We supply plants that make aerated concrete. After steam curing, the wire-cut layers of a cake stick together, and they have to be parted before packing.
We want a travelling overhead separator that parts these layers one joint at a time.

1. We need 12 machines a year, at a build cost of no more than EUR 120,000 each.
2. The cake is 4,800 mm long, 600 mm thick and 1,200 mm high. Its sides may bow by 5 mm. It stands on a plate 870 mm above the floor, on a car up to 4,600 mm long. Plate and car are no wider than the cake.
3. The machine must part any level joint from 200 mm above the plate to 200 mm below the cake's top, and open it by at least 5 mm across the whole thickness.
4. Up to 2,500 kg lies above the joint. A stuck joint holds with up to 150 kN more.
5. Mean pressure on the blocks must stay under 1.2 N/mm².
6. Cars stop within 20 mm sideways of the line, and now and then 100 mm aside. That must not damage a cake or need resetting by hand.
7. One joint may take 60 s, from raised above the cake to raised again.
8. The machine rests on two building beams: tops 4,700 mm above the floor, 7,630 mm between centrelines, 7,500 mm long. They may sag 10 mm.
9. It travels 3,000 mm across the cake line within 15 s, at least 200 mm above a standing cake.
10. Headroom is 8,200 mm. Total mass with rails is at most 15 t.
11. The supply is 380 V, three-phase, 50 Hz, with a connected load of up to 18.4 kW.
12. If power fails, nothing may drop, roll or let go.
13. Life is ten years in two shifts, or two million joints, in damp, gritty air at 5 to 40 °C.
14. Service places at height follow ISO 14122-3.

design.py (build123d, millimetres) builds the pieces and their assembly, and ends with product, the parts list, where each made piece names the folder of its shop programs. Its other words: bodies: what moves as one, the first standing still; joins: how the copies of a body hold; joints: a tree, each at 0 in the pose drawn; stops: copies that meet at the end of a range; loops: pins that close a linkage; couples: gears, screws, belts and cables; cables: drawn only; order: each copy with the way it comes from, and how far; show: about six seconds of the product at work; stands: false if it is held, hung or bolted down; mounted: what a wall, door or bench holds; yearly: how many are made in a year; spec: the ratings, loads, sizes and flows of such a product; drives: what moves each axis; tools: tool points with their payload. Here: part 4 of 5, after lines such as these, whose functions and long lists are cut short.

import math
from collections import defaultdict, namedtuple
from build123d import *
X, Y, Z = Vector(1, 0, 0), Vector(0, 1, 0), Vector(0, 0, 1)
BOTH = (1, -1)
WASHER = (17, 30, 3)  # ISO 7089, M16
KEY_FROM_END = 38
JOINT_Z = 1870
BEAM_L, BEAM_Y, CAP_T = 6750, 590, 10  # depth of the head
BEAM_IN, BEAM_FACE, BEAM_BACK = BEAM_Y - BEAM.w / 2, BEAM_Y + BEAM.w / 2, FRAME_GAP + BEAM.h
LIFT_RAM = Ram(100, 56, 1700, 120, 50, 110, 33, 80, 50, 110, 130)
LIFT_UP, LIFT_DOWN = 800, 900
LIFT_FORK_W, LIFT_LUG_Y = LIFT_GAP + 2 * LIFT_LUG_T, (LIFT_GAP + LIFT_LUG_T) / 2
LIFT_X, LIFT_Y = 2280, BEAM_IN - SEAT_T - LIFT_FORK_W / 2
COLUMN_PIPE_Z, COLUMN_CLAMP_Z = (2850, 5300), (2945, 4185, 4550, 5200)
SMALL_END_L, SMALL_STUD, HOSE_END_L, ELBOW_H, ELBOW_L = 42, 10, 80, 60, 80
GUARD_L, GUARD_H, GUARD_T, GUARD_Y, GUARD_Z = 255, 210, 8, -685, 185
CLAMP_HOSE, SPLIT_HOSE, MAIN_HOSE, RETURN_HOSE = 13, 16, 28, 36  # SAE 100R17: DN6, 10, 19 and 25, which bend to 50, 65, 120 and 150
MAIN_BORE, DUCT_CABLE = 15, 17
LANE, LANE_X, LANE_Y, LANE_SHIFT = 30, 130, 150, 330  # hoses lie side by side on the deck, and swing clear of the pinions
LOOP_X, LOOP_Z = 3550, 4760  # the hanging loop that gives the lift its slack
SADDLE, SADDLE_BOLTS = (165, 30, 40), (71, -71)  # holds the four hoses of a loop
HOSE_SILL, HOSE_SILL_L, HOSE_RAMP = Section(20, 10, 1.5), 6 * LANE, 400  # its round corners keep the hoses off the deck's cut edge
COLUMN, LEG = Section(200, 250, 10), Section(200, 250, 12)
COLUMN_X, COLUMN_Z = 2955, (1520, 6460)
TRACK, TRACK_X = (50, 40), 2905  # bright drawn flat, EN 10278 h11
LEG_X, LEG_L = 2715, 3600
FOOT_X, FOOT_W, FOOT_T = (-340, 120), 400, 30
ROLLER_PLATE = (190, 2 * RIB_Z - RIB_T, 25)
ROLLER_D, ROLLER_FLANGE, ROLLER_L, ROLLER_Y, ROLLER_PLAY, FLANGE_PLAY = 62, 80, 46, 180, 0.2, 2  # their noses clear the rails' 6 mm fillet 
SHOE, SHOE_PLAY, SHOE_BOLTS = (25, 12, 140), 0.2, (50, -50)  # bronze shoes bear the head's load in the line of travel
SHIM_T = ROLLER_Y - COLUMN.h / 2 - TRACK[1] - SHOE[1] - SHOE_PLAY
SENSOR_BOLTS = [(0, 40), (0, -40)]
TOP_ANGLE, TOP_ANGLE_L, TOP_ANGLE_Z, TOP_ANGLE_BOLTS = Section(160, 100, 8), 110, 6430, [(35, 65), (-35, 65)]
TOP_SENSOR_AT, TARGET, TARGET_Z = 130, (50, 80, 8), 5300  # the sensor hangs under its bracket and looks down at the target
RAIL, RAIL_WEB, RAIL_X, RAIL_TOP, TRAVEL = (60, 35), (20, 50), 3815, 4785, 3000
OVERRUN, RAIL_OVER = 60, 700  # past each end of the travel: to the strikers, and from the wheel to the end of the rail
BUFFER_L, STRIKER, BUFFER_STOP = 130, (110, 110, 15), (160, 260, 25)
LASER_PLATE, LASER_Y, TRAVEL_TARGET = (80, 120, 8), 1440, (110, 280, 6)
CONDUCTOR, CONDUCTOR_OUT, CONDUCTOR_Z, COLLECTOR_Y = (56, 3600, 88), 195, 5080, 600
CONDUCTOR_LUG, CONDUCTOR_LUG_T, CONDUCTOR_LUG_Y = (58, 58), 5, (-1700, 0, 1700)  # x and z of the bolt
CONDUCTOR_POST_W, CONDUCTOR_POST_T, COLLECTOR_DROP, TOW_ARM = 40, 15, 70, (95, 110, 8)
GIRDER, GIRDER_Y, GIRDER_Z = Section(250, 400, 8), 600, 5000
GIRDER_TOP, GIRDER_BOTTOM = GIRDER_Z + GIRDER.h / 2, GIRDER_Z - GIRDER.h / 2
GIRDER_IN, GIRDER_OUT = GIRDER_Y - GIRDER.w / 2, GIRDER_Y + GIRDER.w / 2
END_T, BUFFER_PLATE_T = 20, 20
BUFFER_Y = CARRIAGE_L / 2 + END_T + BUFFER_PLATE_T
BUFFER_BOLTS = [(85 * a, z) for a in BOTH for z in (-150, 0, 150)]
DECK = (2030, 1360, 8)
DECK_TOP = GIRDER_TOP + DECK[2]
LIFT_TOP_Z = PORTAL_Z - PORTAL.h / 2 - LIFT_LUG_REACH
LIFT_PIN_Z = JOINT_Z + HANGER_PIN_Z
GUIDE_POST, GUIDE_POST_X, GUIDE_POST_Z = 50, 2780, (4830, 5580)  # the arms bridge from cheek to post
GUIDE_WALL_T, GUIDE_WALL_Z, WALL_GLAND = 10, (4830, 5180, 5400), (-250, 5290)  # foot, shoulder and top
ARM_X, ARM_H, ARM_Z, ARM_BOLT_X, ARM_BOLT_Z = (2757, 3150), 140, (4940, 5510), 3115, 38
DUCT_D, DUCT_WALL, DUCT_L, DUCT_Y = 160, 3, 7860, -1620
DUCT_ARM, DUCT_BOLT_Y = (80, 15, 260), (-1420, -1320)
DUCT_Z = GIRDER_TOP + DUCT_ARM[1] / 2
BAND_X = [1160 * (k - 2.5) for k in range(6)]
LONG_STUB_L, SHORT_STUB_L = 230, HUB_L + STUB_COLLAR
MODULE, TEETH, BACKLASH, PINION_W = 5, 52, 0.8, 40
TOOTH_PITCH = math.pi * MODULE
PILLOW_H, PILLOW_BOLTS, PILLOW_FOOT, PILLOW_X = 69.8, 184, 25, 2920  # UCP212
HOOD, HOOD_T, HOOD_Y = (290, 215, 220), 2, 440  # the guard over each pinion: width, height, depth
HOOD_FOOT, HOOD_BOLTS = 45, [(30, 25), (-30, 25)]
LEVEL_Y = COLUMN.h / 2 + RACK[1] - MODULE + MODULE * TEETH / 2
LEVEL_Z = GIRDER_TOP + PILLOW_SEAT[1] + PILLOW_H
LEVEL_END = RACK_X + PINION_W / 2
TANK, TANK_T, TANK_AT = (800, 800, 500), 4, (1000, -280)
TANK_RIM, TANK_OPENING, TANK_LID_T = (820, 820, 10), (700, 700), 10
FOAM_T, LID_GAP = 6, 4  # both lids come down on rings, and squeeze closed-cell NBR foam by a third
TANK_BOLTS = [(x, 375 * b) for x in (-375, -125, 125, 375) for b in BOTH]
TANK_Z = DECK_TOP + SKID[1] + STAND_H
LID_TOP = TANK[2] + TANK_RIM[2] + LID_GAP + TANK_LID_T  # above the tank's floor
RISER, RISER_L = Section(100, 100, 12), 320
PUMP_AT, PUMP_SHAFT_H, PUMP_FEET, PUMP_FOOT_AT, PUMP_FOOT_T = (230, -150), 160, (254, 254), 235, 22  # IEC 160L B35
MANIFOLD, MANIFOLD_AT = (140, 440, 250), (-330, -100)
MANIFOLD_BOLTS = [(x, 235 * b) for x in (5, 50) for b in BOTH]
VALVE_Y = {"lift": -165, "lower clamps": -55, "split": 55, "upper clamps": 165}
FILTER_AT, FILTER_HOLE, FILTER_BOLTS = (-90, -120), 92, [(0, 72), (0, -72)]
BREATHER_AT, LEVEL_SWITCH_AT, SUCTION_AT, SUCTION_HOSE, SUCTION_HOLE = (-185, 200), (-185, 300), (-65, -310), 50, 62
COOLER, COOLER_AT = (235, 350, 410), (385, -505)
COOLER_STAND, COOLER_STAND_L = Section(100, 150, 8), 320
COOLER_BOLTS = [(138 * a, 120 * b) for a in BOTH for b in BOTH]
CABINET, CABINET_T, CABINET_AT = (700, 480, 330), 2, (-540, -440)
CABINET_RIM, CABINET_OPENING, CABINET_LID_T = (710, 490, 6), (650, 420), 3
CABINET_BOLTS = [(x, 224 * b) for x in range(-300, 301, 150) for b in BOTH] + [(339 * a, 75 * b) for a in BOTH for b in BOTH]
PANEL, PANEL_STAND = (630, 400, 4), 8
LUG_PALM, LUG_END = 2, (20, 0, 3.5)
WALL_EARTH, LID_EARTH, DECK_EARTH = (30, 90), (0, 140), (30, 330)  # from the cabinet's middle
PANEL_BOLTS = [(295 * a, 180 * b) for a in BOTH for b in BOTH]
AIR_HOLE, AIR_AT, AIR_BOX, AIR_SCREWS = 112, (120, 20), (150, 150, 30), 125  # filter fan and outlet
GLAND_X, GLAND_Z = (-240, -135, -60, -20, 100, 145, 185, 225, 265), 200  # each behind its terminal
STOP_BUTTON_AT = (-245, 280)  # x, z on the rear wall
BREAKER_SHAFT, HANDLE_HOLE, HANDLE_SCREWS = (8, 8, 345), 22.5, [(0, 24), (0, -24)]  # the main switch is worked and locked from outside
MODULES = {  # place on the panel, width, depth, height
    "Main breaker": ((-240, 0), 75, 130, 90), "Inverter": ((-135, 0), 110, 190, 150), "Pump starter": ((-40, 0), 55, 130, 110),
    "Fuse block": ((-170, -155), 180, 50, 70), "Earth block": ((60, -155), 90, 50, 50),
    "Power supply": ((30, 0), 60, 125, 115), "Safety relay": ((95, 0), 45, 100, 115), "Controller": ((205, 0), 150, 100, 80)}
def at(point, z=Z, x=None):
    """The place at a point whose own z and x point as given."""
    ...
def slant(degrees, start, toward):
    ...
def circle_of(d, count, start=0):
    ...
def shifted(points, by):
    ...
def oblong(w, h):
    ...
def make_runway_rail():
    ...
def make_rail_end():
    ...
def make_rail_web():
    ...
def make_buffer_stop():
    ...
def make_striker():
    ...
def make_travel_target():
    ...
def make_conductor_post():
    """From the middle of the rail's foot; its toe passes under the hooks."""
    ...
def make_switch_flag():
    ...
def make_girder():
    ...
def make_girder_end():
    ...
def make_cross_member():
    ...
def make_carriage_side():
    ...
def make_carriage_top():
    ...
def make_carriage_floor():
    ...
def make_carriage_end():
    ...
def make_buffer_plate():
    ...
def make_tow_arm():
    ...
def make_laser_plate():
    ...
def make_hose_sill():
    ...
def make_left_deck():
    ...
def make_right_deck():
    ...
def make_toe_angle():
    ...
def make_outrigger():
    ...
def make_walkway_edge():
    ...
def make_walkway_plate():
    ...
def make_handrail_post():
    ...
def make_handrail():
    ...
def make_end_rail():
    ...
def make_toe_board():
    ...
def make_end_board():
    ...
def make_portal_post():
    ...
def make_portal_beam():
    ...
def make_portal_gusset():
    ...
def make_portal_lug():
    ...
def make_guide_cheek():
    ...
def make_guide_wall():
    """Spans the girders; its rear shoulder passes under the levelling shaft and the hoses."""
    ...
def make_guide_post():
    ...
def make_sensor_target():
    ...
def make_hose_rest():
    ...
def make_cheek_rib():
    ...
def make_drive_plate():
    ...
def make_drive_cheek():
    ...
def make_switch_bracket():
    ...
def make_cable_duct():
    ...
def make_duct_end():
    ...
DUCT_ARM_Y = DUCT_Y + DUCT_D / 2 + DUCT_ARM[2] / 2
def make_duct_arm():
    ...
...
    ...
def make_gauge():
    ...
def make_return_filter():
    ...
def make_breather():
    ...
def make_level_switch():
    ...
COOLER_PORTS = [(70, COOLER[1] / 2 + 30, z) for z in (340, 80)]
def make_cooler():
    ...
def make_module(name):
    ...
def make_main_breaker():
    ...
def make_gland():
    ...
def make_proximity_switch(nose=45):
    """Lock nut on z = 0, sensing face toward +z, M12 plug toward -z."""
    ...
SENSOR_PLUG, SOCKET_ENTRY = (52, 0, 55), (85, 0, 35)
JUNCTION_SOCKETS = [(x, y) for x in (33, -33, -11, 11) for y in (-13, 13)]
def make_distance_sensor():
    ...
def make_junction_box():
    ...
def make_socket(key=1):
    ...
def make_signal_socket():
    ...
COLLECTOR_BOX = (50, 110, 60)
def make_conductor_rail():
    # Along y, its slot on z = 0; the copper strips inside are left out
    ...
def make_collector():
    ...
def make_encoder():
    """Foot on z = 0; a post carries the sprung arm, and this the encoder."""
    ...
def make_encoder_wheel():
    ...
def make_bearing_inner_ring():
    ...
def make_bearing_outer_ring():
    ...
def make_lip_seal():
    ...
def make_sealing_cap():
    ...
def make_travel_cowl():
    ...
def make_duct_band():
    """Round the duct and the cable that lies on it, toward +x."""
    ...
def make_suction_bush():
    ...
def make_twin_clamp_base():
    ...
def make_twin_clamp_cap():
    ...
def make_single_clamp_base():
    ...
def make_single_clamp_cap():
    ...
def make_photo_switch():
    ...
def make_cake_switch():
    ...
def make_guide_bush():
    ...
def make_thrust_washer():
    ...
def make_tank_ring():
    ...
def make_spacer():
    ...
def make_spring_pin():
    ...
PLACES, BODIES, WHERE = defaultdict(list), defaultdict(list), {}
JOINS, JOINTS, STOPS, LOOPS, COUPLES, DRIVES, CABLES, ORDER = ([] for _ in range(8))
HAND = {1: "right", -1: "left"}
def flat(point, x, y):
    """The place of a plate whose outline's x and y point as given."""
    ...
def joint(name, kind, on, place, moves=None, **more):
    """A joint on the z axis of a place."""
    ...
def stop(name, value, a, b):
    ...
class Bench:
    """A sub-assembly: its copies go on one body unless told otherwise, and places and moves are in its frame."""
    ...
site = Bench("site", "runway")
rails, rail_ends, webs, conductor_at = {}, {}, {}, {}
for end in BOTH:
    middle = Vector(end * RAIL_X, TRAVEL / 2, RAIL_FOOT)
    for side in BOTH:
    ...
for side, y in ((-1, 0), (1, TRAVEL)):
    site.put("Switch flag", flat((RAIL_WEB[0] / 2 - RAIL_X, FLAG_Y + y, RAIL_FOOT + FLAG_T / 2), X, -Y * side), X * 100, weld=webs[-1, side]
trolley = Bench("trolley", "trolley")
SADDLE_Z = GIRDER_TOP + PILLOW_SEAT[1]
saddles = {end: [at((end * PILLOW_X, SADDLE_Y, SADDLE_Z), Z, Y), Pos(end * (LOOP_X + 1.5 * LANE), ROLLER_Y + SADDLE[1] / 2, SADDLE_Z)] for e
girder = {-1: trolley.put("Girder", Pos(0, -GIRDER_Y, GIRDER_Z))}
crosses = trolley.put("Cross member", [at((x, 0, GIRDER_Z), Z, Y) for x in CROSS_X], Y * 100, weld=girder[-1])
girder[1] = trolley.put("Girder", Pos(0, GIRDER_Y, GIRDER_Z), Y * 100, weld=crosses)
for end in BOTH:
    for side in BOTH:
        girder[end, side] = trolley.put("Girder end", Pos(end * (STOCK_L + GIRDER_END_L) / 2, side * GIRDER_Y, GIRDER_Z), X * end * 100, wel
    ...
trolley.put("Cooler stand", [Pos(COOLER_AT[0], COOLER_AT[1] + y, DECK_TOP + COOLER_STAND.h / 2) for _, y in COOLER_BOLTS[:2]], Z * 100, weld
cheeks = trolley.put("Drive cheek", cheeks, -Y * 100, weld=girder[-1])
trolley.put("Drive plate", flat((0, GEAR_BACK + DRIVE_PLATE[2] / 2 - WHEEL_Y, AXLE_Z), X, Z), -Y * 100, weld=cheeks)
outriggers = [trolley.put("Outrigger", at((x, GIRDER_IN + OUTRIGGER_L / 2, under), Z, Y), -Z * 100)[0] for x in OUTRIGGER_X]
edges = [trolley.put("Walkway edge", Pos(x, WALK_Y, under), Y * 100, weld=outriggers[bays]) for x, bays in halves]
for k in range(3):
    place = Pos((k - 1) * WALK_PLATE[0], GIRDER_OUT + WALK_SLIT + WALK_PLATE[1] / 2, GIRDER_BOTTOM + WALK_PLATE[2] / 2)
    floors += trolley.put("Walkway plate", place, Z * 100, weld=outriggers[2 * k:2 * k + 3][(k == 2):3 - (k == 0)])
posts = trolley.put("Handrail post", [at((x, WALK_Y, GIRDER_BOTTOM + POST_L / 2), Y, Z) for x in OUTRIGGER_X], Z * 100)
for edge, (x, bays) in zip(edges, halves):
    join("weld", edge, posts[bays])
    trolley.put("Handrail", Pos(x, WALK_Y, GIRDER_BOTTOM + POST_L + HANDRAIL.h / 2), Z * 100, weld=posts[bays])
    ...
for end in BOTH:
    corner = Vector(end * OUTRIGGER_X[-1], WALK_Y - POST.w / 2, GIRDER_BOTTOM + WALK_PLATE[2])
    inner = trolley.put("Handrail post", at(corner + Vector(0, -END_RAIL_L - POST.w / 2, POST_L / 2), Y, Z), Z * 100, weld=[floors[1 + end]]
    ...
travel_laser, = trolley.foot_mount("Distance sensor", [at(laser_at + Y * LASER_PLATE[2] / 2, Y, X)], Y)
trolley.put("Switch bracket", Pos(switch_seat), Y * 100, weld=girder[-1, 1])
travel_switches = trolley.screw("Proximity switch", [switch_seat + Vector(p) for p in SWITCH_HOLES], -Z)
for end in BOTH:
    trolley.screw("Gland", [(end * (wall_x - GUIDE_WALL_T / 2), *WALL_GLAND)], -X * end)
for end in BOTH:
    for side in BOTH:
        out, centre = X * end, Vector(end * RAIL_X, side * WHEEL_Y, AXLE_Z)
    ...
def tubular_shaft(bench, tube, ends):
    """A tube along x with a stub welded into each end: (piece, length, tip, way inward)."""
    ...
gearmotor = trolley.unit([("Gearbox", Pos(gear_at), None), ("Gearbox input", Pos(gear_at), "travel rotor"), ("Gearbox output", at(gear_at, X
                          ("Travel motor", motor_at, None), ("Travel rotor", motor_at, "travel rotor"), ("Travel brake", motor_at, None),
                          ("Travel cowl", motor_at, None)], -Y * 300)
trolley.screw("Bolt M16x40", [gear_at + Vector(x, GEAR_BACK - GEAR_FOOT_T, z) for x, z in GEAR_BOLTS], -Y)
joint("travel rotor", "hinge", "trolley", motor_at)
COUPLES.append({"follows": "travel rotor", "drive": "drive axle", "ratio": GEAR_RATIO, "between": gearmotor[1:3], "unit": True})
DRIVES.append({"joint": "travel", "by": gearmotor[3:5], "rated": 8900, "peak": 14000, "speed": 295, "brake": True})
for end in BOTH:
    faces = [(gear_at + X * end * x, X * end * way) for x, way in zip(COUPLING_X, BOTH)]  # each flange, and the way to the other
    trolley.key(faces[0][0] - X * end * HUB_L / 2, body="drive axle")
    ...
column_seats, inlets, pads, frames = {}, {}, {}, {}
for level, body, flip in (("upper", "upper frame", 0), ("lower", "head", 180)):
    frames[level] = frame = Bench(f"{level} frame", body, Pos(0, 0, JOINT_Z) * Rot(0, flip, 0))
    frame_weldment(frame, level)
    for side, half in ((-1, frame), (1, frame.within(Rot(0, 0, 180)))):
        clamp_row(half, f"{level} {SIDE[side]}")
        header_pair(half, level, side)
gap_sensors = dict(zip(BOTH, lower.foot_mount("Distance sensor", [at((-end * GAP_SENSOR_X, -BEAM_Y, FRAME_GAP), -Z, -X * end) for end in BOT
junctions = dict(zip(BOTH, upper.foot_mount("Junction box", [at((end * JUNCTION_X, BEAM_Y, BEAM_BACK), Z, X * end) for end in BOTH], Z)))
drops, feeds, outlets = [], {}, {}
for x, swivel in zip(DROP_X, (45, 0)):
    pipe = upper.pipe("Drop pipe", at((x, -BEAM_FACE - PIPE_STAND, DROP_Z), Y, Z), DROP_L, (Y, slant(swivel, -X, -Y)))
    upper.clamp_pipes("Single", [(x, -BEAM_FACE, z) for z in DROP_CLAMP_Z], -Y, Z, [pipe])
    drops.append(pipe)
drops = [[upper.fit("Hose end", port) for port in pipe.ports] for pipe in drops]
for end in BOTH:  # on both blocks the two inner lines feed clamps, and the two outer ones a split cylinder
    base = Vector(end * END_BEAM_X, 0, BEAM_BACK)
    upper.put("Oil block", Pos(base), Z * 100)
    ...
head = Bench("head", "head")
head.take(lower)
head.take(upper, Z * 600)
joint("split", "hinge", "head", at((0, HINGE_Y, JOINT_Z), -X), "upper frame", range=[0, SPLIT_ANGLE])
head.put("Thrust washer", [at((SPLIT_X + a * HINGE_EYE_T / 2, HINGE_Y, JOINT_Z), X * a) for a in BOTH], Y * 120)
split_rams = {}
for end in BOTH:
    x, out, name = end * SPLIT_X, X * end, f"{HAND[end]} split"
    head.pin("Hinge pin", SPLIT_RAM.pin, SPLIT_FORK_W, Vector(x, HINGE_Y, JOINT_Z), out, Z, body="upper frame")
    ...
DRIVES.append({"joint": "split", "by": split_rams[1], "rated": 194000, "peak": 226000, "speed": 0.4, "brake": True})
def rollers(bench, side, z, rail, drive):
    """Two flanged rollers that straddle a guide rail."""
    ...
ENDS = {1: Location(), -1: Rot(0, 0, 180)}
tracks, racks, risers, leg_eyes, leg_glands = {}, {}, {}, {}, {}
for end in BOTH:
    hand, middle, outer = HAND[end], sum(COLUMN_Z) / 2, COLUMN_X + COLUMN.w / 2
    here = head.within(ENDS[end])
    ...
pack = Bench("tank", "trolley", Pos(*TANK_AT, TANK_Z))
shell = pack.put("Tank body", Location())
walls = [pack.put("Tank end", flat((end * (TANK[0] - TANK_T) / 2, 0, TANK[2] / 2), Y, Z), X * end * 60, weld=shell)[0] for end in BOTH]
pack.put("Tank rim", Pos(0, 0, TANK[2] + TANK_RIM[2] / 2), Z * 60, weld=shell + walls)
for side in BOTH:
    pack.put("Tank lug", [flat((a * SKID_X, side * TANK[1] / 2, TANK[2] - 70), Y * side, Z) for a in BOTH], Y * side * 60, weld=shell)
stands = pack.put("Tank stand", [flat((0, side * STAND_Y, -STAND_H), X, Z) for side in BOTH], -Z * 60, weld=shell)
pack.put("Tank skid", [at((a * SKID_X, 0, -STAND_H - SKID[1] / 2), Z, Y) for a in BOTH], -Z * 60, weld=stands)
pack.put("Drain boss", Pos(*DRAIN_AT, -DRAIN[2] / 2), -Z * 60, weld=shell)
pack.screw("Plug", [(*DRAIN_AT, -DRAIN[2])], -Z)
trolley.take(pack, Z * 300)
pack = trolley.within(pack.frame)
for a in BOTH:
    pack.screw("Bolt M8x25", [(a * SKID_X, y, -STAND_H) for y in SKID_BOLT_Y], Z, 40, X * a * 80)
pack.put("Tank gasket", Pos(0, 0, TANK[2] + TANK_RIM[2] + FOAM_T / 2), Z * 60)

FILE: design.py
pack.screw("Tank ring", [(*p, TANK[2] + TANK_RIM[2]) for p in TANK_BOLTS], Z)
lid = pack.aside("tank lid")
sheet = lid.put("Tank lid", Pos(0, 0, LID_TOP - TANK_LID_T / 2))
feet_at = Vector(PUMP_AT[0], PUMP_AT[1] + PUMP_FOOT_AT, LID_TOP + RISER.h)
lid.put("Motor riser", [at(feet_at + Vector(a * PUMP_FEET[0] / 2, 0, -RISER.h / 2), Z, Y) for a in BOTH], Z * 60, weld=sheet)
lid.put("Suction bush", Pos(*SUCTION_AT, LID_TOP), Z * 60, press=sheet)
pack.take(lid, Z * 100)
pack.screw("Bolt M10x25", [(*p, LID_TOP) for p in TANK_BOLTS], Z)
pump_at = at((*PUMP_AT, feet_at.Z + PUMP_SHAFT_H), Y, -X)
pump_motor, pump_rotor = pack.unit([("Pump motor", pump_at, None), ("Pump rotor", pump_at, "pump rotor")], Z * 200)
for a in BOTH:
    pack.screw("Bolt M12x35", [feet_at + Vector(x, y, PUMP_FOOT_T) for x, y in oblong(*PUMP_FEET) if x * a > 0], Z, 38, X * a * 160)
flange = pack.within(pump_at)
flange.put("Pump coupling", Location(), -Z * 200, body="pump rotor", press=[pump_rotor])  # a keyed push fit with a set screw
flange.put("Bell housing", Location(), -Z * 200)
for a in BOTH:
    flange.screw("Bolt M16x35", [(x, y, PUMP_FLANGE_T) for x, y in BELL_BOLTS if x * a > 0], Z, 38, X * a * 200)
flange.unit([("Pump", Location(), None), ("Pump shaft", Location(), "pump rotor")], -Z * 200)
flange.screw("Screw M10x120", [(*p, -BELL_L - PUMP_L) for p in PUMP_BOLTS], -Z, 200)
joint("pump rotor", "hinge", "trolley", pack.frame * pump_at)
valves_at = Vector(*MANIFOLD_AT, LID_TOP)
valves = pack.unit([("Manifold", Pos(valves_at), None), *[("Valve", Pos(valves_at + Vector(0, y, MANIFOLD[2])), None) for y in VALVE_Y.values()]], Z * 300)
for side in BOTH:
    pack.screw("Screw M10x25", [valves_at + Vector(x, y, 15) for x, y in MANIFOLD_BOLTS if y * side > 0], Z, 60, Y * side * 60, Z * 450)
pack.put("Gauge", at(valves_at + Vector(GAUGE_AT), -Y, X), -Y * 60)
oil_filter, = pack.put("Return filter", Pos(*FILTER_AT, LID_TOP), Z * 450)
pack.screw("Screw M10x25", [(*p, LID_TOP + 15) for p in shifted(FILTER_BOLTS, FILTER_AT)], Z)
pack.screw("Breather", [(*BREATHER_AT, LID_TOP)], Z)
level_switch, = pack.screw("Level switch", [(*LEVEL_SWITCH_AT, LID_TOP)], Z, 320)
cooler_at = Vector(*COOLER_AT, DECK_TOP + COOLER_STAND.h)
cooler, = trolley.put("Cooler", Pos(cooler_at), Z * 600)
trolley.screw("Screw M10x25", [cooler_at + Vector(*p, 15) for p in COOLER_BOLTS], Z)

# Control cabinet
cabinet = Bench("cabinet", "trolley", Pos(*CABINET_AT, DECK_TOP))
shell = cabinet.put("Cabinet body", Location())
walls = [cabinet.put("Cabinet end", flat((end * (CABINET[0] - CABINET_T) / 2, 0, CABINET[2] / 2), Y, Z), X * end * 60, weld=shell)[0] for end in BOTH]
cabinet.put("Cabinet rim", Pos(0, 0, CABINET[2] + CABINET_RIM[2] / 2), Z * 60, weld=shell + walls)
trolley.take(cabinet, Z * 300)
cabinet = trolley.within(cabinet.frame)
panel_top, rim_top, back = CABINET_T + PANEL_STAND + PANEL[2], CABINET[2] + CABINET_RIM[2], CABINET[1] / 2
cabinet.screw("Spacer", [(*p, CABINET_T) for p in PANEL_BOLTS], Z, 400)
cabinet.put("Mounting panel", Pos(0, 0, panel_top - PANEL[2] / 2), Z * 400)
cabinet.screw("Screw M6x20", [(*p, panel_top) for p in PANEL_BOLTS], Z, 400)
for name, (place, _, depth, _) in MODULES.items():
    cabinet.put(name, Pos(*place, panel_top), Z * 400)
    cabinet.screw("Screw M4x10", [(*p, panel_top + 4) for p in shifted(module_screws(depth), place)], Z, 400)
for piece, end in (("Filter fan", -1), ("Outlet filter", 1)):
    wall = cabinet.within(flat((end * CABINET[0] / 2, AIR_AT[0], CABINET[2] / 2 + AIR_AT[1]), Y * end, Z))
    wall.put(piece, Location(), Z * 40)
    wall.screw("Screw M4x10", [(*p, -CABINET_T) for p in oblong(AIR_SCREWS, AIR_SCREWS)], -Z, 35, Y * 300)
glands = cabinet.screw("Gland", [(x, back, GLAND_Z) for x in GLAND_X], Y)
cabinet.screw("Gland nut", [(x, back - CABINET_T, GLAND_Z) for x in GLAND_X], -Y)
button, = cabinet.screw("Stop button", [(STOP_BUTTON_AT[0], back, STOP_BUTTON_AT[1])], Y)
cabinet.screw("Button nut", [(STOP_BUTTON_AT[0], back - CABINET_T, STOP_BUTTON_AT[1])], -Y)
earth = Vector(WALL_EARTH[0], back, WALL_EARTH[1])  # the paint is masked under each lug
outer_lug, = cabinet.put("Earth lug", at(earth, Y, -Z), Y * 30)
cabinet.screw("Screw M6x12", [earth + Y * LUG_PALM], Y)
inner_lug, = cabinet.put("Earth lug", at(earth - Y * CABINET_T, -Y, Z), -Y * 30)
cabinet.screw("Nut M6", [earth - Y * (CABINET_T + LUG_PALM)], -Y, 30)
deck_lug, = cabinet.put("Earth lug", at(DECK_EARTH, Z, -Y), Z * 30)
cabinet.screw("Screw M6x12", [(*DECK_EARTH, LUG_PALM)], Z)
cabinet.put("Cabinet gasket", Pos(0, 0, rim_top + FOAM_T / 2), Z * 60)
cabinet.screw("Cabinet ring", [(*p, rim_top) for p in CABINET_BOLTS], Z)
lid, lid_z = cabinet.aside("cabinet lid"), rim_top + LID_GAP
lid.put("Cabinet lid", Pos(0, 0, lid_z + CABINET_LID_T / 2))
lid.screw("Screw M6x12", [(*LID_EARTH, lid_z + CABINET_LID_T)], Z)
lid_lug, = lid.put("Earth lug", at((*LID_EARTH, lid_z), -Z, -X), -Z * 30)
lid.screw("Nut M6", [(*LID_EARTH, lid_z - LUG_PALM)], -Z, 30)
handle_at = Vector(*MODULES["Main breaker"][0], lid_z)
lid.put("Breaker handle", Pos(handle_at + Z * CABINET_LID_T), Z * 30)
lid.screw("Screw M4x10", [handle_at + Vector(p) for p in HANDLE_SCREWS], -Z, 30)
cabinet.take(lid, Z * 60)
cabinet.screw("Screw M6x16", [(*p, lid_z + CABINET_LID_T) for p in CABINET_BOLTS], Z)

# On site: the head stands between the rails, and the trolley comes down over its columns
site.take(head, Z * 7000)
site.take(trolley, Z * 2200)
conductors = {}
for end in BOTH:
    for side, limit in ((-1, -OVERRUN), (1, TRAVEL + OVERRUN)):  # each buffer plate slides on from the end of the rail, before its stop is welded
        out, face = Y * side, Vector(end * RAIL_X, side * BUFFER_Y, GIRDER_Z)
        site.put("Buffer plate", flat(face - out * BUFFER_PLATE_T / 2, X, Z), out * (abs(limit) + RAIL_OVER), body="trolley")
        site.screw("Bolt M16x40", [face + Vector(x, 0, z) for x, z in BUFFER_BOLTS], out, body="trolley")
        buffer = site.screw("Buffer", [face], out, body="trolley")
        back = face + Y * limit + out * (BUFFER_L + STRIKER[2])
        gusset = site.put("Buffer stop", flat((back.X, back.Y, RAIL_TOP), out, Z), Z * 100, weld=rail_ends[end, side])
        striker = site.put("Striker", flat(back - out * STRIKER[2] / 2, X, Z), Z * 200, weld=gusset)
        if end > 0:
            stop("travel", limit, *buffer, *striker)
        elif side > 0:
            site.put("Travel target", flat(back + Vector(0, -STRIKER[2], STRIKER[1] + TRAVEL_TARGET[1]) / 2, X, Z), Z * 100, weld=striker)
    line, tow = site.within(conductor_at[end]), Vector(0, -end * TRAVEL / 2)
    kind = "Power" if end > 0 else "Signal"
    conductors[end] = line.unit([(f"{kind} rail", Location(), None), (f"{kind} collector", Pos(tow), "trolley")], Z * 300)
    line.screw("Bolt M8x20", [(CONDUCTOR_LUG[0], y - CONDUCTOR_LUG_T / 2, CONDUCTOR_LUG[1]) for y in CONDUCTOR_LUG_Y], -Y)
    line.screw("Screw M6x16", [tow + Vector(*p, -COLLECTOR_DROP - TOW_ARM[2]) for p in SENSOR_BOLTS], -Z, body="trolley")

# Cable duct
carried = Bench("site", "trolley", steps=site.steps)
duct = carried.aside("cable duct")
tube = duct.put("Cable duct", Pos(0, DUCT_Y, DUCT_Z))
for end in BOTH:
    tip = duct.put("Duct end", Pos(end * (DUCT_L / 2 + BAND_X[-1]) / 2, DUCT_Y, DUCT_Z), X * end * 60, weld=tube)
    duct.put("Duct arm", at((end * RAIL_X, DUCT_ARM_Y, DUCT_Z), Z, Y), Y * 60, weld=tip)
carried.take(duct, Z * 200)
carried.screw("Bolt M8x25", [(end * RAIL_X, y, GIRDER_TOP + DUCT_ARM[1]) for end in BOTH for y in DUCT_BOLT_Y], Z)
carried.formed("tied", "Duct band", [at((x, DUCT_Y, DUCT_Z), X, Z) for x in BAND_X], tie=tube)

# Lift: height sensor, levelling shaft, guides and cylinders
mast, root = Bench("site", "head", ENDS[-1], site.steps), Vector(COLUMN_X - COLUMN.w / 2, 0, TOP_ANGLE_Z)
mast.put("Sensor bracket", at(root, -Z, -Y), -X * 60)
mast.screw("Bolt M8x20", [root - Vector(TOP_ANGLE.wall, *p) for p in TOP_ANGLE_BOLTS], -X)
top_sensor, = mast.foot_mount("Distance sensor", [at(root - Vector(TOP_SENSOR_AT, 0, TOP_ANGLE.wall), -Z, -X)], -Z)
level_shaft = site.aside("levelling shaft", "levelling shaft")
level_at = Vector(0, LEVEL_Y, LEVEL_Z)
tubular_shaft(level_shaft, "Levelling tube", [("Level stub", LONG_STUB_L, level_at + X * end * LEVEL_END, -X * end) for end in BOTH])
for end in BOTH:
    place, tip = flat(level_at + X * end * PILLOW_X, -Y * end, Z), level_at + X * end * LEVEL_END
    level_shaft.unit([("Pillow block", place, "trolley"), ("Pillow block ring", place, None)], X * end * 200)
    level_shaft.screw("Set screw", [(place * Pos(0, SHAFT_END + SET_SCREW_L, GRUB_AT)).position], Z)
    level_shaft.key(tip - X * end * KEY_FROM_END)
    pinion = level_shaft.put("Pinion", at(tip, -X * end, Z), X * end * 100)
    level_shaft.set_screw(tip - X * end * SET_SCREW_AT)
site.take(level_shaft, Y * 50, Z * 80, X * 7500)
slots = [Vector(end * PILLOW_X, LEVEL_Y + a * PILLOW_BOLTS / 2, LEVEL_Z - PILLOW_H + PILLOW_FOOT) for end in BOTH for a in BOTH]
site.screw("Washer M16", slots, Z, body="trolley")
site.screw("Bolt M16x50", [p + Z * WASHER[2] for p in slots], Z, body="trolley")
joint("levelling shaft", "hinge", "trolley", at(level_at, X))
COUPLES.append({"follows": "levelling shaft", "drive": "lift", "ratio": -360 / (TEETH * TOOTH_PITCH), "between": pinion + racks[-1]})
lift_rams = {}
for end in BOTH:
    here, name = Bench("site", "trolley", ENDS[end], site.steps), f"{HAND[end]} lift"
    for side in BOTH:
        for z, way in zip(ARM_Z, (-Z, Z)):
            arm = here.aside(f"guide arm {len(PLACES['Guide arm']) + 1}")
            arm.put("Guide arm", flat((TRACK_X, side * (ROLLER_Y + ROLLER_PLATE[2] / 2), z), X, Z))
            inside, out = Vector(TRACK_X, side * ROLLER_Y, z), Y * side
            arm.put("Shoe shim", at(inside - out * SHIM_T / 2, out, Z), -out * 40)
            arm.put("Guide shoe", at(inside - out * (SHIM_T + SHOE[1] / 2), out, Z), -out * 40)
            arm.screw("Screw M6x35", [inside + out * ROLLER_PLATE[2] + Z * dz for dz in SHOE_BOLTS], out)
            rollers(arm, side, z, tracks[end, side], "lift")
            here.take(arm, Y * side * 45, way * 600)
            face = side * (ROLLER_Y + ROLLER_PLATE[2])
            here.screw("Bolt M20x45", [(x, face, z + a * ARM_BOLT_Z) for x in (GUIDE_POST_X, ARM_BOLT_X) for a in BOTH], Y * side, 60, way * 600)
    high, low = Vector(LIFT_X, -LIFT_Y, LIFT_TOP_Z), Vector(LIFT_X, -LIFT_Y, LIFT_PIN_Z)
    hung = at(high, -Z, -Y)
    lift_rams[end] = here.unit([("Lift barrel", hung, f"{name} barrel"), ("Lift rod", hung, f"{name} rod")], X * 190, Z * 4500)
    here.pin("Lift pin", LIFT_RAM.pin, LIFT_FORK_W, high, Y, Z, Y * 200)
    here.pin("Lift pin", LIFT_RAM.pin, LIFT_FORK_W, low, Y, X, Z * 400, body="head")
    joint(f"{name} barrel", "hinge", "trolley", here.frame * at(high, Y), range=[-1, 1])
    joint(f"{name} rod", "slide", f"{name} barrel", here.frame * Pos(low), range=[-LIFT_DOWN, LIFT_UP])
    LOOPS.append({"between": [f"{name} rod", "head"], "at": (here.frame * Pos(low)).position, "axis": Y})
joint("lift", "slide", "trolley", Pos(0, 0, LIFT_PIN_Z), "head", range=[-LIFT_DOWN, LIFT_UP])
joint("travel", "slide", "runway", at((0, 0, RAIL_TOP), Y), "trolley", range=[-OVERRUN, TRAVEL + OVERRUN], lifts_off=True)
for value in (-LIFT_DOWN, LIFT_UP):
    stop("lift", value, *lift_rams[1])
# The head sinks by its own weight: the cap sides are relieved at 20 bar, or 31 kN, too little to raise the trolley
# The counterbalance valves are set to 120 bar; at a pilot ratio of 4.5 the cap sides open them
# 120 and 140 bar. Both cylinders pull though "by" names one, and the "brake" is their counterbalance valves
DRIVES.append({"joint": "lift", "by": lift_rams[1], "rated": 129000, "peak": 150000, "speed": 96, "brake": True})
for end in BOTH:
    hood, foot = site.aside(f"{HAND[end]} pinion guard", "trolley"), Vector(end * PILLOW_X, HOOD_Y, SADDLE_Z)
    sheet = hood.put("Pinion guard", flat(foot, X, Z))
    hood.put("Guard cheek", flat(foot + Vector(end * (HOOD[0] + HOOD_T), -HOOD[2], HOOD[1]) / 2, Y, Z), X * end * 60, weld=sheet)
    site.take(hood, Y * 20, Z * 600)
    site.screw("Bolt M8x20", [foot + Vector(*p, HOOD_T) for p in HOOD_BOLTS], Z, body="trolley")
places = saddles[1] + saddles[-1]
site.put("Hose saddle", places, Z * 60, body="trolley")
site.screw("Bolt M8x50", [(place * Pos(x, 0, SADDLE[2])).position for place in places for x in SADDLE_BOLTS], Z, body="trolley")
ORDER += site.steps
MAIN_AXES = ["travel", "lift", "split"]
JOINTS.sort(key=lambda j: (*MAIN_AXES, j["name"]).index(j["name"]) - 0.5 * j["name"].endswith("leg"))
DRIVES.sort(key=lambda d: (*MAIN_AXES, d["joint"]).index(d["joint"]))


# ---------------------------------------------------------------- hoses and cables
def run(body, *corners, sweep=130):
    """A way along straight legs, each corner rounded over up to sweep."""
    points = [Vector(p) for p in corners]
    legs = [b - a for a, b in zip(points, points[1:])]
    room = [leg.length / (1 if k in (0, len(legs) - 1) else 2) for k, leg in enumerate(legs)]
    way = [[body, points[0], legs[0].normalized()]]
    for k, corner in enumerate(points[1:]):
        cut = min(sweep, *room[k:k + 2]) if k + 1 < len(legs) else 0
        for leg, side in zip(legs[k:k + 2], (-1, 1)):
            point = corner + leg.normalized() * side * cut
            if (point - way[-1][1]).length < 2:
                way.pop()
            way.append([body, point, leg.normalized()])
    return way


def cable(d, *runs):
    CABLES.append({"d": d, "finish": "black rubber", "through": sum(runs, [])})


def on(copy, *points):
    return [(WHERE[copy] * Pos(Vector(p))).position for p in points]


def tail(fitting, straight=70):
    """Where a hose leaves its fitting, and a point straight ahead."""
    if fitting.startswith("Hose elbow"):
        return on(fitting, (ELBOW_L, 0, ELBOW_H), (ELBOW_L + straight, 0, ELBOW_H))
    return on(fitting, Z * HOSE_END_L, Z * (HOSE_END_L + straight))


def handed(end, *points):
    return [(end * x, y, z) for x, y, z in points]


def up_the_sill(lane):
    return [(DECK[0] - 1.5 * HOSE_RAMP, lane, ON_DECK), (DECK[0] - HOSE_RAMP / 2, lane, ON_SILL)]


def over(point, z):
    return Vector(point.X, point.Y, z)


def bight(fixed, moving):
    """The hanging half turn between a point on the trolley and one on the head."""
    middle, out = (fixed + moving) / 2, (fixed - moving) / 2
    return [[body, middle + slant(angle, out, -Z * out.length), slant(angle, -Z, -out.normalized())] for body, angle in (("trolley", 45), ("head", 135))]


ON_DECK, OVER_HOSES = DECK_TOP + MAIN_HOSE / 2 + 0.5, DECK_TOP + MAIN_HOSE + 18
ON_SILL = ON_DECK + HOSE_SILL.h
manifold = valves[0]

# From the valves to the lift cylinders and down the columns
for end in BOTH:
    arches = []
    for n, port in enumerate(on(manifold, *work_ports(end))):
        x, lane = LANE * (11 - n if end > 0 else n) - LANE_X, LANE_Y + LANE * n
        arch = run("trolley", port, port - X * (210 - 25 * end), (x - 110, port.Y, port.Z - 130), (x, port.Y, 5520), (x, port.Y, 5350), sweep=300)
        arches.append((arch[:-1], [arch[-1][1], (x, port.Y, ON_DECK), (x, lane, ON_DECK)], lane))
    cap, rod, *lines = arches
    top, bottom = on(lift_rams[end][0], *[(0, LIFT_PORT_OUT, z) for z in LIFT_PORTS])
    foot = DECK[0] - 100
    climb = [(foot, top.Y, ON_DECK), (foot - 130, top.Y, top.Z)] if end > 0 else [(foot, cap[2], top.Z), (foot, top.Y, top.Z)]
    cable(MAIN_HOSE, cap[0], run("trolley", *cap[1], *handed(end, (foot, cap[2], ON_DECK), *climb), top, sweep=200))
    hang = [*up_the_sill(rod[2]), (2480, rod[2], ON_SILL), (2500, rod[2], 4950),
            (2480, top.Y + 160, 4600), (2290, top.Y + 130, 4250), (2050, top.Y + 70, 4020)]
    cable(MAIN_HOSE, rod[0], run("trolley", *rod[1], *handed(end, *hang, (2050, top.Y, bottom.Z)), bottom, sweep=200))
    for k, (arch, deck, lane) in enumerate(lines):
        x, z, wide, bend, elbow = LOOP_X + LANE * k, SADDLE_Z + MAIN_HOSE / 2, lane + LANE_SHIFT, 2430 - 13 * k, tail(risers[end, 1][k])[0]
        loop = handed(end, *up_the_sill(lane), (bend, lane, ON_SILL), (bend + LANE_SHIFT, wide, z), (x, wide, z), (x, elbow.Y, z), (x, elbow.Y, LOOP_Z))
        rise = over(elbow, LOOP_Z)
        cable(MAIN_HOSE, arch, run("trolley", *deck, *loop, sweep=125), bight(Vector(loop[-1]), rise), run("head", rise, elbow))
        start, finish = tail(risers[end, -1][k])[0], tail(feeds[end][k])[0]
        waist = finish - start + over(finish - start, 0) * 1.5
        cable(MAIN_HOSE, [["head", start, -Z], ["head", (start + finish) / 2, waist.normalized()], ["upper frame", finish, -Z]])

# On the head
for k in range(2):
    cable(MAIN_HOSE, run("upper frame", *tail(outlets[-1, -1][k]), *tail(drops[k][0])[::-1]))
    start, inlet = tail(drops[k][1], 60), tail(inlets["lower", -1][1 - k], 600)
    crest = Vector(-BEAM_L / 2 - GUARD_L - 20, start[1].Y, (start[1].Z + inlet[1].Z) / 2)
    low = run("head", crest, over(crest, inlet[1].Z), *inlet[::-1], sweep=160)
    cable(MAIN_HOSE, run("upper frame", *start, over(crest, start[1].Z), crest, sweep=160)[:-1], low)
    start, inlet = tail(outlets[-1, 1][k], 780 - 40 * k), tail(inlets["lower", 1][1 - k], 200)
    low = run("head", over(start[1], JOINT_Z - 130), over(start[1], inlet[0].Z), *inlet[::-1])
    cable(MAIN_HOSE, run("upper frame", *start, over(start[1], JOINT_Z + 200) + Y * 50), low)
    for side in BOTH:
        start, inlet = tail(outlets[1, side][k])[0], tail(inlets["upper", side][1 - k])[0]
        cable(MAIN_HOSE, run("upper frame", start, (start.X, inlet.Y, start.Z), inlet))
    for end in BOTH:
        start, z, outer = tail(outlets[end, -1][2 + k], 110), SPLIT_PORTS[1 - k], 45 * k
        ahead, port = on(split_rams[end][0], (SPLIT_PORT_OUT + 90 + outer, 0, z), (SPLIT_PORT_OUT, 0, z))
        if end < 0:
            bow, last = [start[1] + Vector(180, -330, 170), over(ahead, 2400 - outer), over(ahead, 2150)], ahead + Z * 90
        else:
            bow, last = [start[1] + Vector(v) for v in ((50, -430, 100), (-40, -580, -20), (-130, -580, -130))], ahead + Vector(60, 0, 70)
        cable(SPLIT_HOSE, run("upper frame", *start, *bow), run(f"{HAND[end]} split barrel", last, ahead, port))

# Power pack: suction, pressure, and the return through cooler and filter
inlet, outlet = on("Pump-1", PUMP_IN, PUMP_OUT)
well = Vector(*TANK_AT, TANK_Z + 80) + Vector(SUCTION_AT)
pressure, back_flow = on(manifold, PRESSURE_PORT, RETURN_PORT)
hot, cool = on(cooler, *COOLER_PORTS)
dirty, clog_switch = on(oil_filter, (0, 60, 50), (0, 0, 100))
cable(SUCTION_HOSE, run("trolley", well, over(well, TANK_Z + LID_TOP + 10)), [["trolley", inlet, X]])
cable(MAIN_HOSE, run("trolley", outlet, outlet - X * 95, pressure + X * 95, pressure))
for start, finish, y in ((back_flow, hot, 330), (cool, dirty, 420)):
    cable(RETURN_HOSE, run("trolley", start, (start.X, y, start.Z), (finish.X, y, finish.Z), finish, sweep=180))

# Electrics but for the cables on the duct
def terminal(module, side, x=0):
    _, _, depth, height = MODULES[module]
    return on(f"{module}-1", (x, side * (depth / 2 - 10), height - 13))[0]


def from_cabinet(module, gland, straight=165):
    """From a module's rear plug out through a gland."""
    start, (outside,) = terminal(module, 1, GLAND_X[gland] - MODULES[module][0][0]), on(glands[gland], Z * straight)
    return [start, over(start, outside.Z), outside]


def into(copy, point, way, straight=60):
    return on(copy, Vector(point) + way * straight, point)


for k, (d, (source, *plug), (load, *socket)) in enumerate((
        (10, ("Main breaker", -1, 20), ("Fuse block", 1, -20)), (10, ("Fuse block", -1, 0), ("Inverter", -1, -30)),
        (14, ("Main breaker", -1, 0), ("Pump starter", -1, -10)), (8, ("Fuse block", -1, 40), ("Power supply", -1, -15)),
        (8, ("Fuse block", -1, 70), ("Pump starter", -1, -20)), (6, ("Power supply", -1, 15), ("Safety relay", -1, -12)),
        (6, ("Power supply", -1, 0), ("Controller", -1, -20)), (6, ("Safety relay", -1, 12), ("Controller", -1, -50)),
        (6, ("Safety relay", -1, -4), ("Pump starter", -1, 8)), (6, ("Safety relay", -1, 4), ("Inverter", -1, 30)),
        (6, ("Controller", -1, 20), ("Pump starter", -1, 17)), (6, ("Controller", -1, 50), ("Inverter", -1, 10)),
        (6, ("Earth block", -1, -30), ("Main breaker", -1, -20)), (6, ("Earth block", 1, -30), ("Inverter", -1, 42)),
        (6, ("Earth block", 1, -15), ("Pump starter", -1, 0)), (6, ("Earth block", 1, 0), ("Power supply", -1, 7)))):
    start, finish, z = terminal(source, *plug), terminal(load, *socket), DECK_TOP + 195 + 8 * k
    cable(d, run("trolley", start, over(start, z), over(finish, z), finish, sweep=3.5 * d))
start, finish = terminal("Earth block", 1, 15), into(inner_lug, LUG_END, X, 60)
cable(6, run("trolley", start, over(start, finish[0].Z), *finish, sweep=25))
start, finish = terminal("Earth block", 1, 30), into(lid_lug, LUG_END, X, 150)  # slack, to lay the lid aside
cable(6, run("trolley", start, over(start, DECK_TOP + 185), over(finish[0], DECK_TOP + 240), *finish, sweep=40))
cable(6, run("trolley", *into(outer_lug, LUG_END, X, WALL_EARTH[1] - LUG_END[0] - LUG_END[2])[::-1], *on(deck_lug, LUG_END), sweep=40))
start, contacts = terminal("Safety relay", 1, -8), into(button, (0, 0, -45), -Z)
cable(6, run("trolley", start, over(start, contacts[0].Z), *contacts))
start, hub = terminal("Power supply", 1), into("Filter fan-1", (0, -12, 0), -Z)
cable(4, run("trolley", start, over(start, hub[0].Z), Vector(start.X, hub[0].Y, hub[0].Z), hub[1]))

for k, (d, module, gland, end) in enumerate(((DUCT_CABLE, "Main breaker", 0, 1), (DUCT_CABLE, "Safety relay", 4, -1), (14, "Inverter", 1, 0))):
    start = from_cabinet(module, gland, 165 + LANE * gland)
    x, y, across, z = CABINET_AT[0] - CABINET[0] / 2 - 70 - LANE * k, -GIRDER_OUT - 15 - 22 * k, -200 - LANE * k, DUCT_Z + (DUCT_D + d) / 2
    way = [*start, (x, start[-1].Y, 5330), (x, -350, ON_DECK), (x, y, ON_DECK), (across - 200, y, ON_DECK), (across, y, OVER_HOSES + 20)]
    if end:
        way += [(across, DUCT_Y, z + 4), (across + end * 300, DUCT_Y, z), (end * (RAIL_X - 300), DUCT_Y, z), (end * RAIL_X, DUCT_Y, z + 20)]
        feed, collector = conductors[end]
        finish = into(collector, (0, -end * COLLECTOR_BOX[1] / 2, COLLECTOR_BOX[2] / 2 - COLLECTOR_DROP), -Y * end, 400)
        top = GIRDER_TOP + d / 2 + 0.5
        way += [*handed(end, (RAIL_X, -1100, top), (RAIL_X, -250, top)), (finish[0].X, 0, top + 10), *finish]
        plug = into("Socket-1" if end > 0 else "Signal socket-1", SOCKET_ENTRY, X, 80)
        entry = into(feed, (0, end * CONDUCTOR[1] / 2, CONDUCTOR[2] / 2), Y * end, 80)
        cable(d, run("runway", *plug[::-1], (plug[0].X, entry[0].Y, entry[0].Z), *entry))
    else:
        way += into(gearmotor[3], MOTOR_BOX, Y, 150)
    cable(d, run("trolley", *way))

start, finish = from_cabinet("Pump starter", 2), into(pump_motor, PUMP_BOX, Z, 345)
cable(16, run("trolley", *start, (start[-1].X, finish[0].Y, OVER_HOSES), over(finish[0], OVER_HOSES), *finish))
start, finish = from_cabinet("Pump starter", 3), into(cooler, (-COOLER[0] / 2, 0, COOLER[2] / 2), -X)
cable(9, run("trolley", *start, (start[-1].X, 165, OVER_HOSES + 20), (finish[0].X, 165, OVER_HOSES + 20), over(finish[0], 5300), *finish))
start, finish = from_cabinet("Controller", 5), into(manifold, VALVE_BOX, Y, 280)
cable(14, run("trolley", *start, (start[-1].X, 140, OVER_HOSES), (550, 140, OVER_HOSES), (550, 140, finish[0].Z), *finish))
for k, valve in enumerate(valves[1:]):
    for side in BOTH:
        plug, box = into(valve, (side * 75, 0, 175), Z, 45 - 7 * k), into(manifold, Vector(VALVE_BOX) + Vector(side * (38 - 7 * k), -15, 30), Z)
        cable(5, run("trolley", *plug[::-1], over(box[1], plug[0].Z), box[1], sweep=22))
for k, switch in enumerate((clog_switch, *on(level_switch, Z * 50))):
    box = into(manifold, Vector(VALVE_BOX) + Vector(45, -15, 10 - 20 * k), X)
    cable(5, run("trolley", switch, over(switch, box[0].Z), *box))
laser_plug = into(travel_laser, SENSOR_PLUG, X, 40)
finishes = [into(switch, (0, 0, -35), -Z, 420) for switch in travel_switches] + [[over(laser_plug[0], DECK_TOP) - Y * 700, *laser_plug]]
for k, finish in enumerate(finishes):
    start = [p + Vector(dx, 0, dz) for p in from_cabinet("Controller", 6) for dx, dz in circle_of(8, 3, 90)[k:k + 1]]
    if k == 1:  # the final limit shares this gland, and ends on the safety relay
        plug, entry = terminal("Safety relay", 1, 14), start[1] + Y * 130
        start[:2] = [plug, over(plug, entry.Z + 45), entry + Vector(0, -60, 45), entry]
    x, y, z, crossing = start[-1].X, GIRDER_OUT - 16 - 7 * k, DECK_TOP + 4, DECK_TOP + MAIN_HOSE + 5
    way = [(x, 60, crossing), (x, y, crossing), (x - 300, y, z), (finish[0].X + 90, y, z)]
    cable(6, run("trolley", *start, *way, *finish, sweep=40))

for end in BOTH:
    plugs = (into(junctions[end], (*p, 38), Z, 60 + 12 * k) for k, p in enumerate(JUNCTION_SOCKETS))
    sensor, plug = into(gap_sensors[end], SENSOR_PLUG, X, 55), next(plugs)
    drop = Vector(plug[0].X, BEAM_IN - 40, plug[0].Z)
    cable(5, run("upper frame", *plug[::-1], drop, over(drop, JOINT_Z)), run("head", sensor[0] + Y * 150, *sensor))
    for k, copy in enumerate(leg_eyes[end] + (encoder[:1] if end < 0 else [])):  # a loop behind each leg takes up its stroke
        plug, x, top = next(plugs), LEG_X + 6 * k - 40, FOOT_T + LEG_L + 62 + 3 * k
        loop = handed(end, (x, BEAM_Y, plug[0].Z + 40), (x, 335, plug[0].Z + 40), (x, 335, 1550), (x, 290, 1550))
        if copy in encoder:
            finish = into(copy, (-20, -30, 75), -Y, 220)
        else:
            hole, finish = on(leg_glands[end], circle_of(9, 5)[k])[0], into(copy, (0, 0, -35), -Z, 50)
            finish = [(end * x, 250, top), over(hole, top), over(hole, top - 100), over(finish[0], top - 160), *finish]
        cable(5, run("upper frame", *plug[::-1], *loop), run(f"{HAND[end]} leg", (end * x, 250, 2100), *finish, sweep=20))
    x, y = COLUMN_X + COLUMN.w / 2 + 7, 107
    start, plug = from_cabinet("Controller", 7 + (end > 0)), next(plugs)
    arch = [(reach, WALL_GLAND[0], z) for reach, z in ((2800, WALL_GLAND[1]), (2800, 5540), (3110, 5550))] if end > 0 else []
    drop = [(LOOP_X - 45, *WALL_GLAND), (LOOP_X - 45, y, WALL_GLAND[1]), (LOOP_X - 45, y, LOOP_Z)]
    way = [(start[-1].X + end * 250, 0, 5290), *handed(end, (1500, 0, OVER_HOSES), (1900, -250, OVER_HOSES), (2550, *WALL_GLAND), (2710, *WALL_GLAND), *arch, *drop)]
    down = handed(end, (x + 130, y, LOOP_Z), (x + 130, y, COLUMN_PIPE_Z[1] + 50), (x, y, COLUMN_PIPE_Z[1] + 50), (x, y, 2600))
    cable(12, run("trolley", *start, *way), bight(Vector(way[-1]), Vector(down[0])), run("head", *down),
          run("upper frame", plug[0] + Vector(-end * 60, -120, 50), *plug))
    if end < 0:
        sensor, plug = into(top_sensor, SENSOR_PLUG, X, 30), next(plugs)
        crest = COLUMN_Z[1] + CAP_T + 8  # over the top, clear of the rollers
        way = [over(sensor[0], crest), *handed(end, (x, y + 10, crest), (x, y + 10, 2640))]
        cable(5, run("head", *sensor[::-1], *way, sweep=25), run("upper frame", plug[0] + Vector(60, -120, 50), *plug))


def copies(piece, shape):
    return [place * shape for place in PLACES[piece]]


if __name__ == "__main__":
    assembly = Compound(children=[
        *copies("Runway rail", make_runway_rail()),  # Runway rail
        *copies("Rail web", make_rail_web()),  # Rail web
        *copies("Rail end", make_rail_end()),  # Rail end
        *copies("Buffer stop", make_buffer_stop()),  # Buffer stop
        *copies("Striker", make_striker()),  # Striker
        *copies("Travel target", make_travel_target()),  # Travel target
        *copies("Conductor post", make_conductor_post()),  # Conductor post
        *copies("Power rail", make_conductor_rail()),  # Power rail
        *copies("Power collector", make_collector()),  # Power collector
        *copies("Signal rail", make_conductor_rail()),  # Signal rail
        *copies("Signal collector", make_collector()),  # Signal collector
        *copies("Switch flag", make_switch_flag()),  # Switch flag
        *copies("Girder", make_girder()),  # Girder
        *copies("Cross member", make_cross_member()),  # Cross member
        *copies("Girder end", make_girder_end()),  # Girder end
        *copies("Carriage side", make_carriage_side()),  # Carriage side
        *copies("Carriage floor", make_carriage_floor()),  # Carriage floor
        *copies("Carriage top", make_carriage_top()),  # Carriage top
        *copies("Tow arm", make_tow_arm()),  # Tow arm
        *copies("Laser plate", make_laser_plate()),  # Laser plate
        *copies("Guide wall", make_guide_wall()),  # Guide wall
        *copies("Guide post", make_guide_post()),  # Guide post
        *copies("Carriage end", make_carriage_end()),  # Carriage end
        *copies("Guide cheek", make_guide_cheek()),  # Guide cheek
        *copies("Hose rest", make_hose_rest()),  # Hose rest
        *copies("Cheek rib", make_cheek_rib()),  # Cheek rib
        *copies("Portal post", make_portal_post()),  # Portal post
        *copies("Portal gusset", make_portal_gusset()),  # Portal gusset
        *copies("Portal beam", make_portal_beam()),  # Portal beam
        *copies("Portal lug", make_portal_lug()),  # Portal lug
        *copies("Pillow seat", make_pillow_seat()),  # Pillow seat
        *copies("Right deck", make_right_deck()),  # Right deck
        *copies("Hose sill", make_hose_sill()),  # Hose sill
        *copies("Toe angle", make_toe_angle()),  # Toe angle
        *copies("Sensor target", make_sensor_target()),  # Sensor target
        *copies("Left deck", make_left_deck()),  # Left deck
        *copies("Cooler stand", make_cooler_stand()),  # Cooler stand
        *copies("Drive cheek", make_drive_cheek()),  # Drive cheek
        *copies("Drive plate", make_drive_plate()),  # Drive plate
        *copies("Outrigger", make_outrigger()),  # Outrigger
        *copies("Walkway edge", make_walkway_edge()),  # Walkway edge
        *copies("Walkway plate", make_walkway_plate()),  # Walkway plate
        *copies("Handrail post", make_handrail_post()),  # Handrail post
        *copies("Handrail", make_handrail()),  # Handrail
        *copies("End rail", make_end_rail()),  # End rail
        *copies("Toe board", make_toe_board()),  # Toe board
        *copies("End board", make_end_board()),  # End board
        *copies("Switch bracket", make_switch_bracket()),  # Switch bracket
        *copies("Proximity switch", make_proximity_switch()),  # Proximity switch
        *copies("Gland", make_gland()),  # Gland
        *copies("Idler axle", make_idler_axle()),  # Idler axle
        *copies("Key", make_key()),  # Key
        *copies("Wheel", make_wheel()),  # Wheel
        *copies("Wheel spacer", make_wheel_spacer()),  # Wheel spacer
        *copies("Bearing inner ring", make_bearing_inner_ring()),  # Bearing inner ring
        *copies("Bearing outer ring", make_bearing_outer_ring()),  # Bearing outer ring
        *copies("Bearing housing", make_bearing_housing()),  # Bearing housing
        *copies("Bolt M12x30", make_bolt(12, 30)),  # Bolt M12x30
        *copies("Sealing cap", make_sealing_cap()),  # Sealing cap
        *copies("Buffer plate", make_buffer_plate()),  # Buffer plate
        *copies("Bolt M16x40", make_bolt(16, 40)),  # Bolt M16x40
        *copies("Buffer", make_buffer()),  # Buffer
        *copies("Drive axle", make_drive_axle()),  # Drive axle
        *copies("Lip seal", make_lip_seal()),  # Lip seal
        *copies("Gearbox", make_gearbox()),  # Gearbox
        *copies("Gearbox input", make_gearbox_input()),  # Gearbox input
        *copies("Gearbox output", make_gearbox_output()),  # Gearbox output
        *copies("Travel motor", make_travel_motor()),  # Travel motor
        *copies("Travel rotor", make_travel_rotor()),  # Travel rotor
        *copies("Travel brake", make_travel_brake()),  # Travel brake
        *copies("Travel cowl", make_travel_cowl()),  # Travel cowl
        *copies("Coupling hub", make_coupling_hub()),  # Coupling hub
        *copies("Set screw", make_set_screw()),  # Set screw
        *copies("Axle hub", make_axle_hub()),  # Axle hub
        *copies("Drive tube", make_drive_tube()),  # Drive tube
        *copies("Long stub", make_long_stub()),  # Long stub
        *copies("Short stub", make_short_stub()),  # Short stub
        *copies("Universal joint", make_universal_joint()),  # Universal joint
        *copies("Slip joint", make_slip_joint()),  # Slip joint
        *copies("Cable duct", make_cable_duct()),  # Cable duct
        *copies("Duct end", make_duct_end()),  # Duct end
        *copies("Duct arm", make_duct_arm()),  # Duct arm
        *copies("Bolt M8x25", make_bolt(8, 25)),  # Bolt M8x25
        *copies("Duct band", make_duct_band()),  # Duct band
        *copies("Socket", make_socket()),  # Socket
        *copies("Signal socket", make_signal_socket()),  # Signal socket
        *copies("Screw M6x16", make_screw(6, 16)),  # Screw M6x16
        *copies("Upper beam", make_upper_beam()),  # Upper beam
        *copies("Crosshead", make_crosshead()),  # Crosshead
        *copies("Bulkhead", make_bulkhead()),  # Bulkhead
        *copies("Junction horn", make_junction_horn()),  # Junction horn
        *copies("End cap", make_end_cap()),  # End cap
        *copies("Doubler", make_doubler()),  # Doubler
        *copies("Plain horn", make_plain_horn()),  # Plain horn
        *copies("Upper end beam", make_upper_end_beam()),  # Upper end beam
        *copies("Split lug", make_split_lug()),  # Split lug
        *copies("Hinge cheek", make_hinge_cheek()),  # Hinge cheek
        *copies("Lift lug", make_lift_lug()),  # Lift lug
        *copies("Hanger block", make_hanger_block()),  # Hanger block
        *copies("Hanger stay", make_hanger_stay()),  # Hanger stay
        *copies("Hanger seat", make_hanger_seat()),  # Hanger seat
        *copies("Bolt M24x90", make_bolt(24, 90)),  # Bolt M24x90
        *copies("Cake guide", make_cake_guide()),  # Cake guide
        *copies("Column seat", make_column_seat()),  # Column seat
        *copies("Pipe horn", make_pipe_horn()),  # Pipe horn
        *copies("Clamp gusset", make_clamp_gusset()),  # Clamp gusset
        *copies("Fork", make_fork()),  # Fork
        *copies("Jaw guide", make_jaw_guide()),  # Jaw guide
        *copies("Guide bush", make_guide_bush()),  # Guide bush
        *copies("Screw M12x30", make_screw(12, 30)),  # Screw M12x30
        *copies("Jaw", make_jaw()),  # Jaw
        *copies("Pad plate", make_pad_plate()),  # Pad plate
        *copies("Screw M8x40", make_screw(8, 40)),  # Screw M8x40
        *copies("Pad", make_pad()),  # Pad
        *copies("End pad plate", make_end_pad_plate()),  # End pad plate
        *copies("End pad", make_end_pad()),  # End pad
        *copies("Guide bar", make_guide_bar()),  # Guide bar
        *copies("Clamp barrel", make_clamp_barrel()),  # Clamp barrel
        *copies("Clamp rod", make_clamp_rod()),  # Clamp rod
        *copies("Clevis pin", make_clevis_pin()),  # Clevis pin
        *copies("Retaining clip", make_retaining_clip()),  # Retaining clip
        *copies("Twin clamp base", make_twin_clamp_base()),  # Twin clamp base
        *copies("Header", make_header()),  # Header
        *copies("Branch boss", make_branch_boss()),  # Branch boss
        *copies("Pipe union", make_pipe_union()),  # Pipe union
        *copies("Pipe elbow", make_pipe_elbow()),  # Pipe elbow
        *copies("Twin clamp cap", make_twin_clamp_cap()),  # Twin clamp cap
        *copies("Bolt M8x70", make_bolt(8, 70)),  # Bolt M8x70
        *copies("Plug", make_plug()),  # Plug
        *copies("Hose end", make_hose_end()),  # Hose end
        *copies("Split hose end", make_split_hose_end()),  # Split hose end
        *copies("Small hose end", make_small_hose_end()),  # Small hose end
        *copies("Lower beam", make_lower_beam()),  # Lower beam
        *copies("Sensor horn", make_sensor_horn()),  # Sensor horn
        *copies("Lower end beam", make_lower_end_beam()),  # Lower end beam
        *copies("Hinge eye", make_hinge_eye()),  # Hinge eye
        *copies("Hose guard", make_hose_guard()),  # Hose guard
        *copies("Hinge bush", make_hinge_bush()),  # Hinge bush
        *copies("Grease nipple", make_grease_nipple_nipple()),  # Grease nipple
        *copies("Thrust washer", make_thrust_washer()),  # Thrust washer
        *copies("Hose elbow", make_hose_elbow()),  # Hose elbow
        *copies("Distance sensor", make_distance_sensor()),  # Distance sensor
        *copies("Junction box", make_junction_box()),  # Junction box
        *copies("Single clamp base", make_single_clamp_base()),  # Single clamp base
        *copies("Drop pipe", make_drop_pipe()),  # Drop pipe
        *copies("Single clamp cap", make_single_clamp_cap()),  # Single clamp cap
        *copies("Oil block", make_oil_block()),  # Oil block
        *copies("Screw M8x90", make_screw(8, 90)),  # Screw M8x90
        *copies("Hinge pin", make_hinge_pin()),  # Hinge pin
        *copies("Keeper", make_keeper()),  # Keeper
        *copies("Bolt M8x20", make_bolt(8, 20)),  # Bolt M8x20
        *copies("Split barrel", make_split_barrel()),  # Split barrel
        *copies("Split rod", make_split_rod()),  # Split rod
        *copies("Column", make_column()),  # Column
        *copies("Column cap", make_column_cap()),  # Column cap
        *copies("Guide rail", make_guide_rail()),  # Guide rail
        *copies("Column foot", make_column_foot()),  # Column foot
        *copies("Column flange", make_column_flange()),  # Column flange
        *copies("Leg stop", make_leg_stop()),  # Leg stop
        *copies("Rack", make_rack()),  # Rack
        *copies("Column pipe", make_column_pipe()),  # Column pipe
        *copies("Spring pin", make_spring_pin()),  # Spring pin
        *copies("Bolt M24x50", make_bolt(24, 50)),  # Bolt M24x50
        *copies("Right leg", make_right_leg()),  # Right leg
        *copies("Foot", make_foot()),  # Foot
        *copies("Leg cap", make_leg_cap()),  # Leg cap
        *copies("Bracket base", make_bracket_base()),  # Bracket base
        *copies("Bracket rib", make_bracket_rib()),  # Bracket rib
        *copies("Bracket web", make_bracket_web()),  # Bracket web
        *copies("Roller plate", make_roller_plate()),  # Roller plate
        *copies("Roller", make_roller()),  # Roller
        *copies("Roller stud", make_roller_stud()),  # Roller stud
        *copies("Roller nut", make_roller_nut()),  # Roller nut
        *copies("Switch plate", make_switch_plate()),  # Switch plate
        *copies("Photo switch", make_photo_switch()),  # Photo switch
        *copies("Cake switch", make_cake_switch()),  # Cake switch
        *copies("Left leg", make_left_leg()),  # Left leg
        *copies("Encoder", make_encoder()),  # Encoder
        *copies("Encoder wheel", make_encoder_wheel()),  # Encoder wheel
        *copies("Tank body", make_tank_body()),  # Tank body
        *copies("Tank end", make_tank_end()),  # Tank end
        *copies("Tank rim", make_tank_rim()),  # Tank rim
        *copies("Tank lug", make_tank_lug()),  # Tank lug
        *copies("Tank stand", make_tank_stand()),  # Tank stand
        *copies("Tank skid", make_tank_skid()),  # Tank skid
        *copies("Drain boss", make_drain_boss()),  # Drain boss
        *copies("Tank gasket", make_tank_gasket()),  # Tank gasket
        *copies("Tank ring", make_tank_ring()),  # Tank ring
        *copies("Tank lid", make_tank_lid()),  # Tank lid
        *copies("Motor riser", make_motor_riser()),  # Motor riser
        *copies("Suction bush", make_suction_bush()),  # Suction bush
        *copies("Bolt M10x25", make_bolt(10, 25)),  # Bolt M10x25
        *copies("Pump motor", make_pump_motor()),  # Pump motor
        *copies("Pump rotor", make_pump_rotor()),  # Pump rotor
        *copies("Bolt M12x35", make_bolt(12, 35)),  # Bolt M12x35
        *copies("Pump coupling", make_pump_coupling()),  # Pump coupling
        *copies("Bell housing", make_bell_housing()),  # Bell housing
        *copies("Bolt M16x35", make_bolt(16, 35)),  # Bolt M16x35
        *copies("Pump", make_pump()),  # Pump
        *copies("Pump shaft", make_pump_shaft()),  # Pump shaft
        *copies("Screw M10x120", make_screw(10, 120)),  # Screw M10x120
        *copies("Manifold", make_manifold()),  # Manifold
        *copies("Valve", make_valve()),  # Valve
        *copies("Screw M10x25", make_screw(10, 25)),  # Screw M10x25
        *copies("Gauge", make_gauge()),  # Gauge
        *copies("Return filter", make_return_filter()),  # Return filter
        *copies("Breather", make_breather()),  # Breather
        *copies("Level switch", make_level_switch()),  # Level switch
        *copies("Cooler", make_cooler()),  # Cooler
        *copies("Cabinet body", make_cabinet_body()),  # Cabinet body
        *copies("Cabinet end", make_cabinet_end()),  # Cabinet end
        *copies("Cabinet rim", make_cabinet_rim()),  # Cabinet rim
        *copies("Spacer", make_spacer()),  # Spacer
        *copies("Mounting panel", make_mounting_panel()),  # Mounting panel
        *copies("Screw M6x20", make_screw(6, 20)),  # Screw M6x20
        *copies("Main breaker", make_main_breaker()),  # Main breaker
        *copies("Screw M4x10", make_screw(4, 10)),  # Screw M4x10
        *copies("Inverter", make_module("Inverter")),  # Inverter
        *copies("Pump starter", make_module("Pump starter")),  # Pump starter
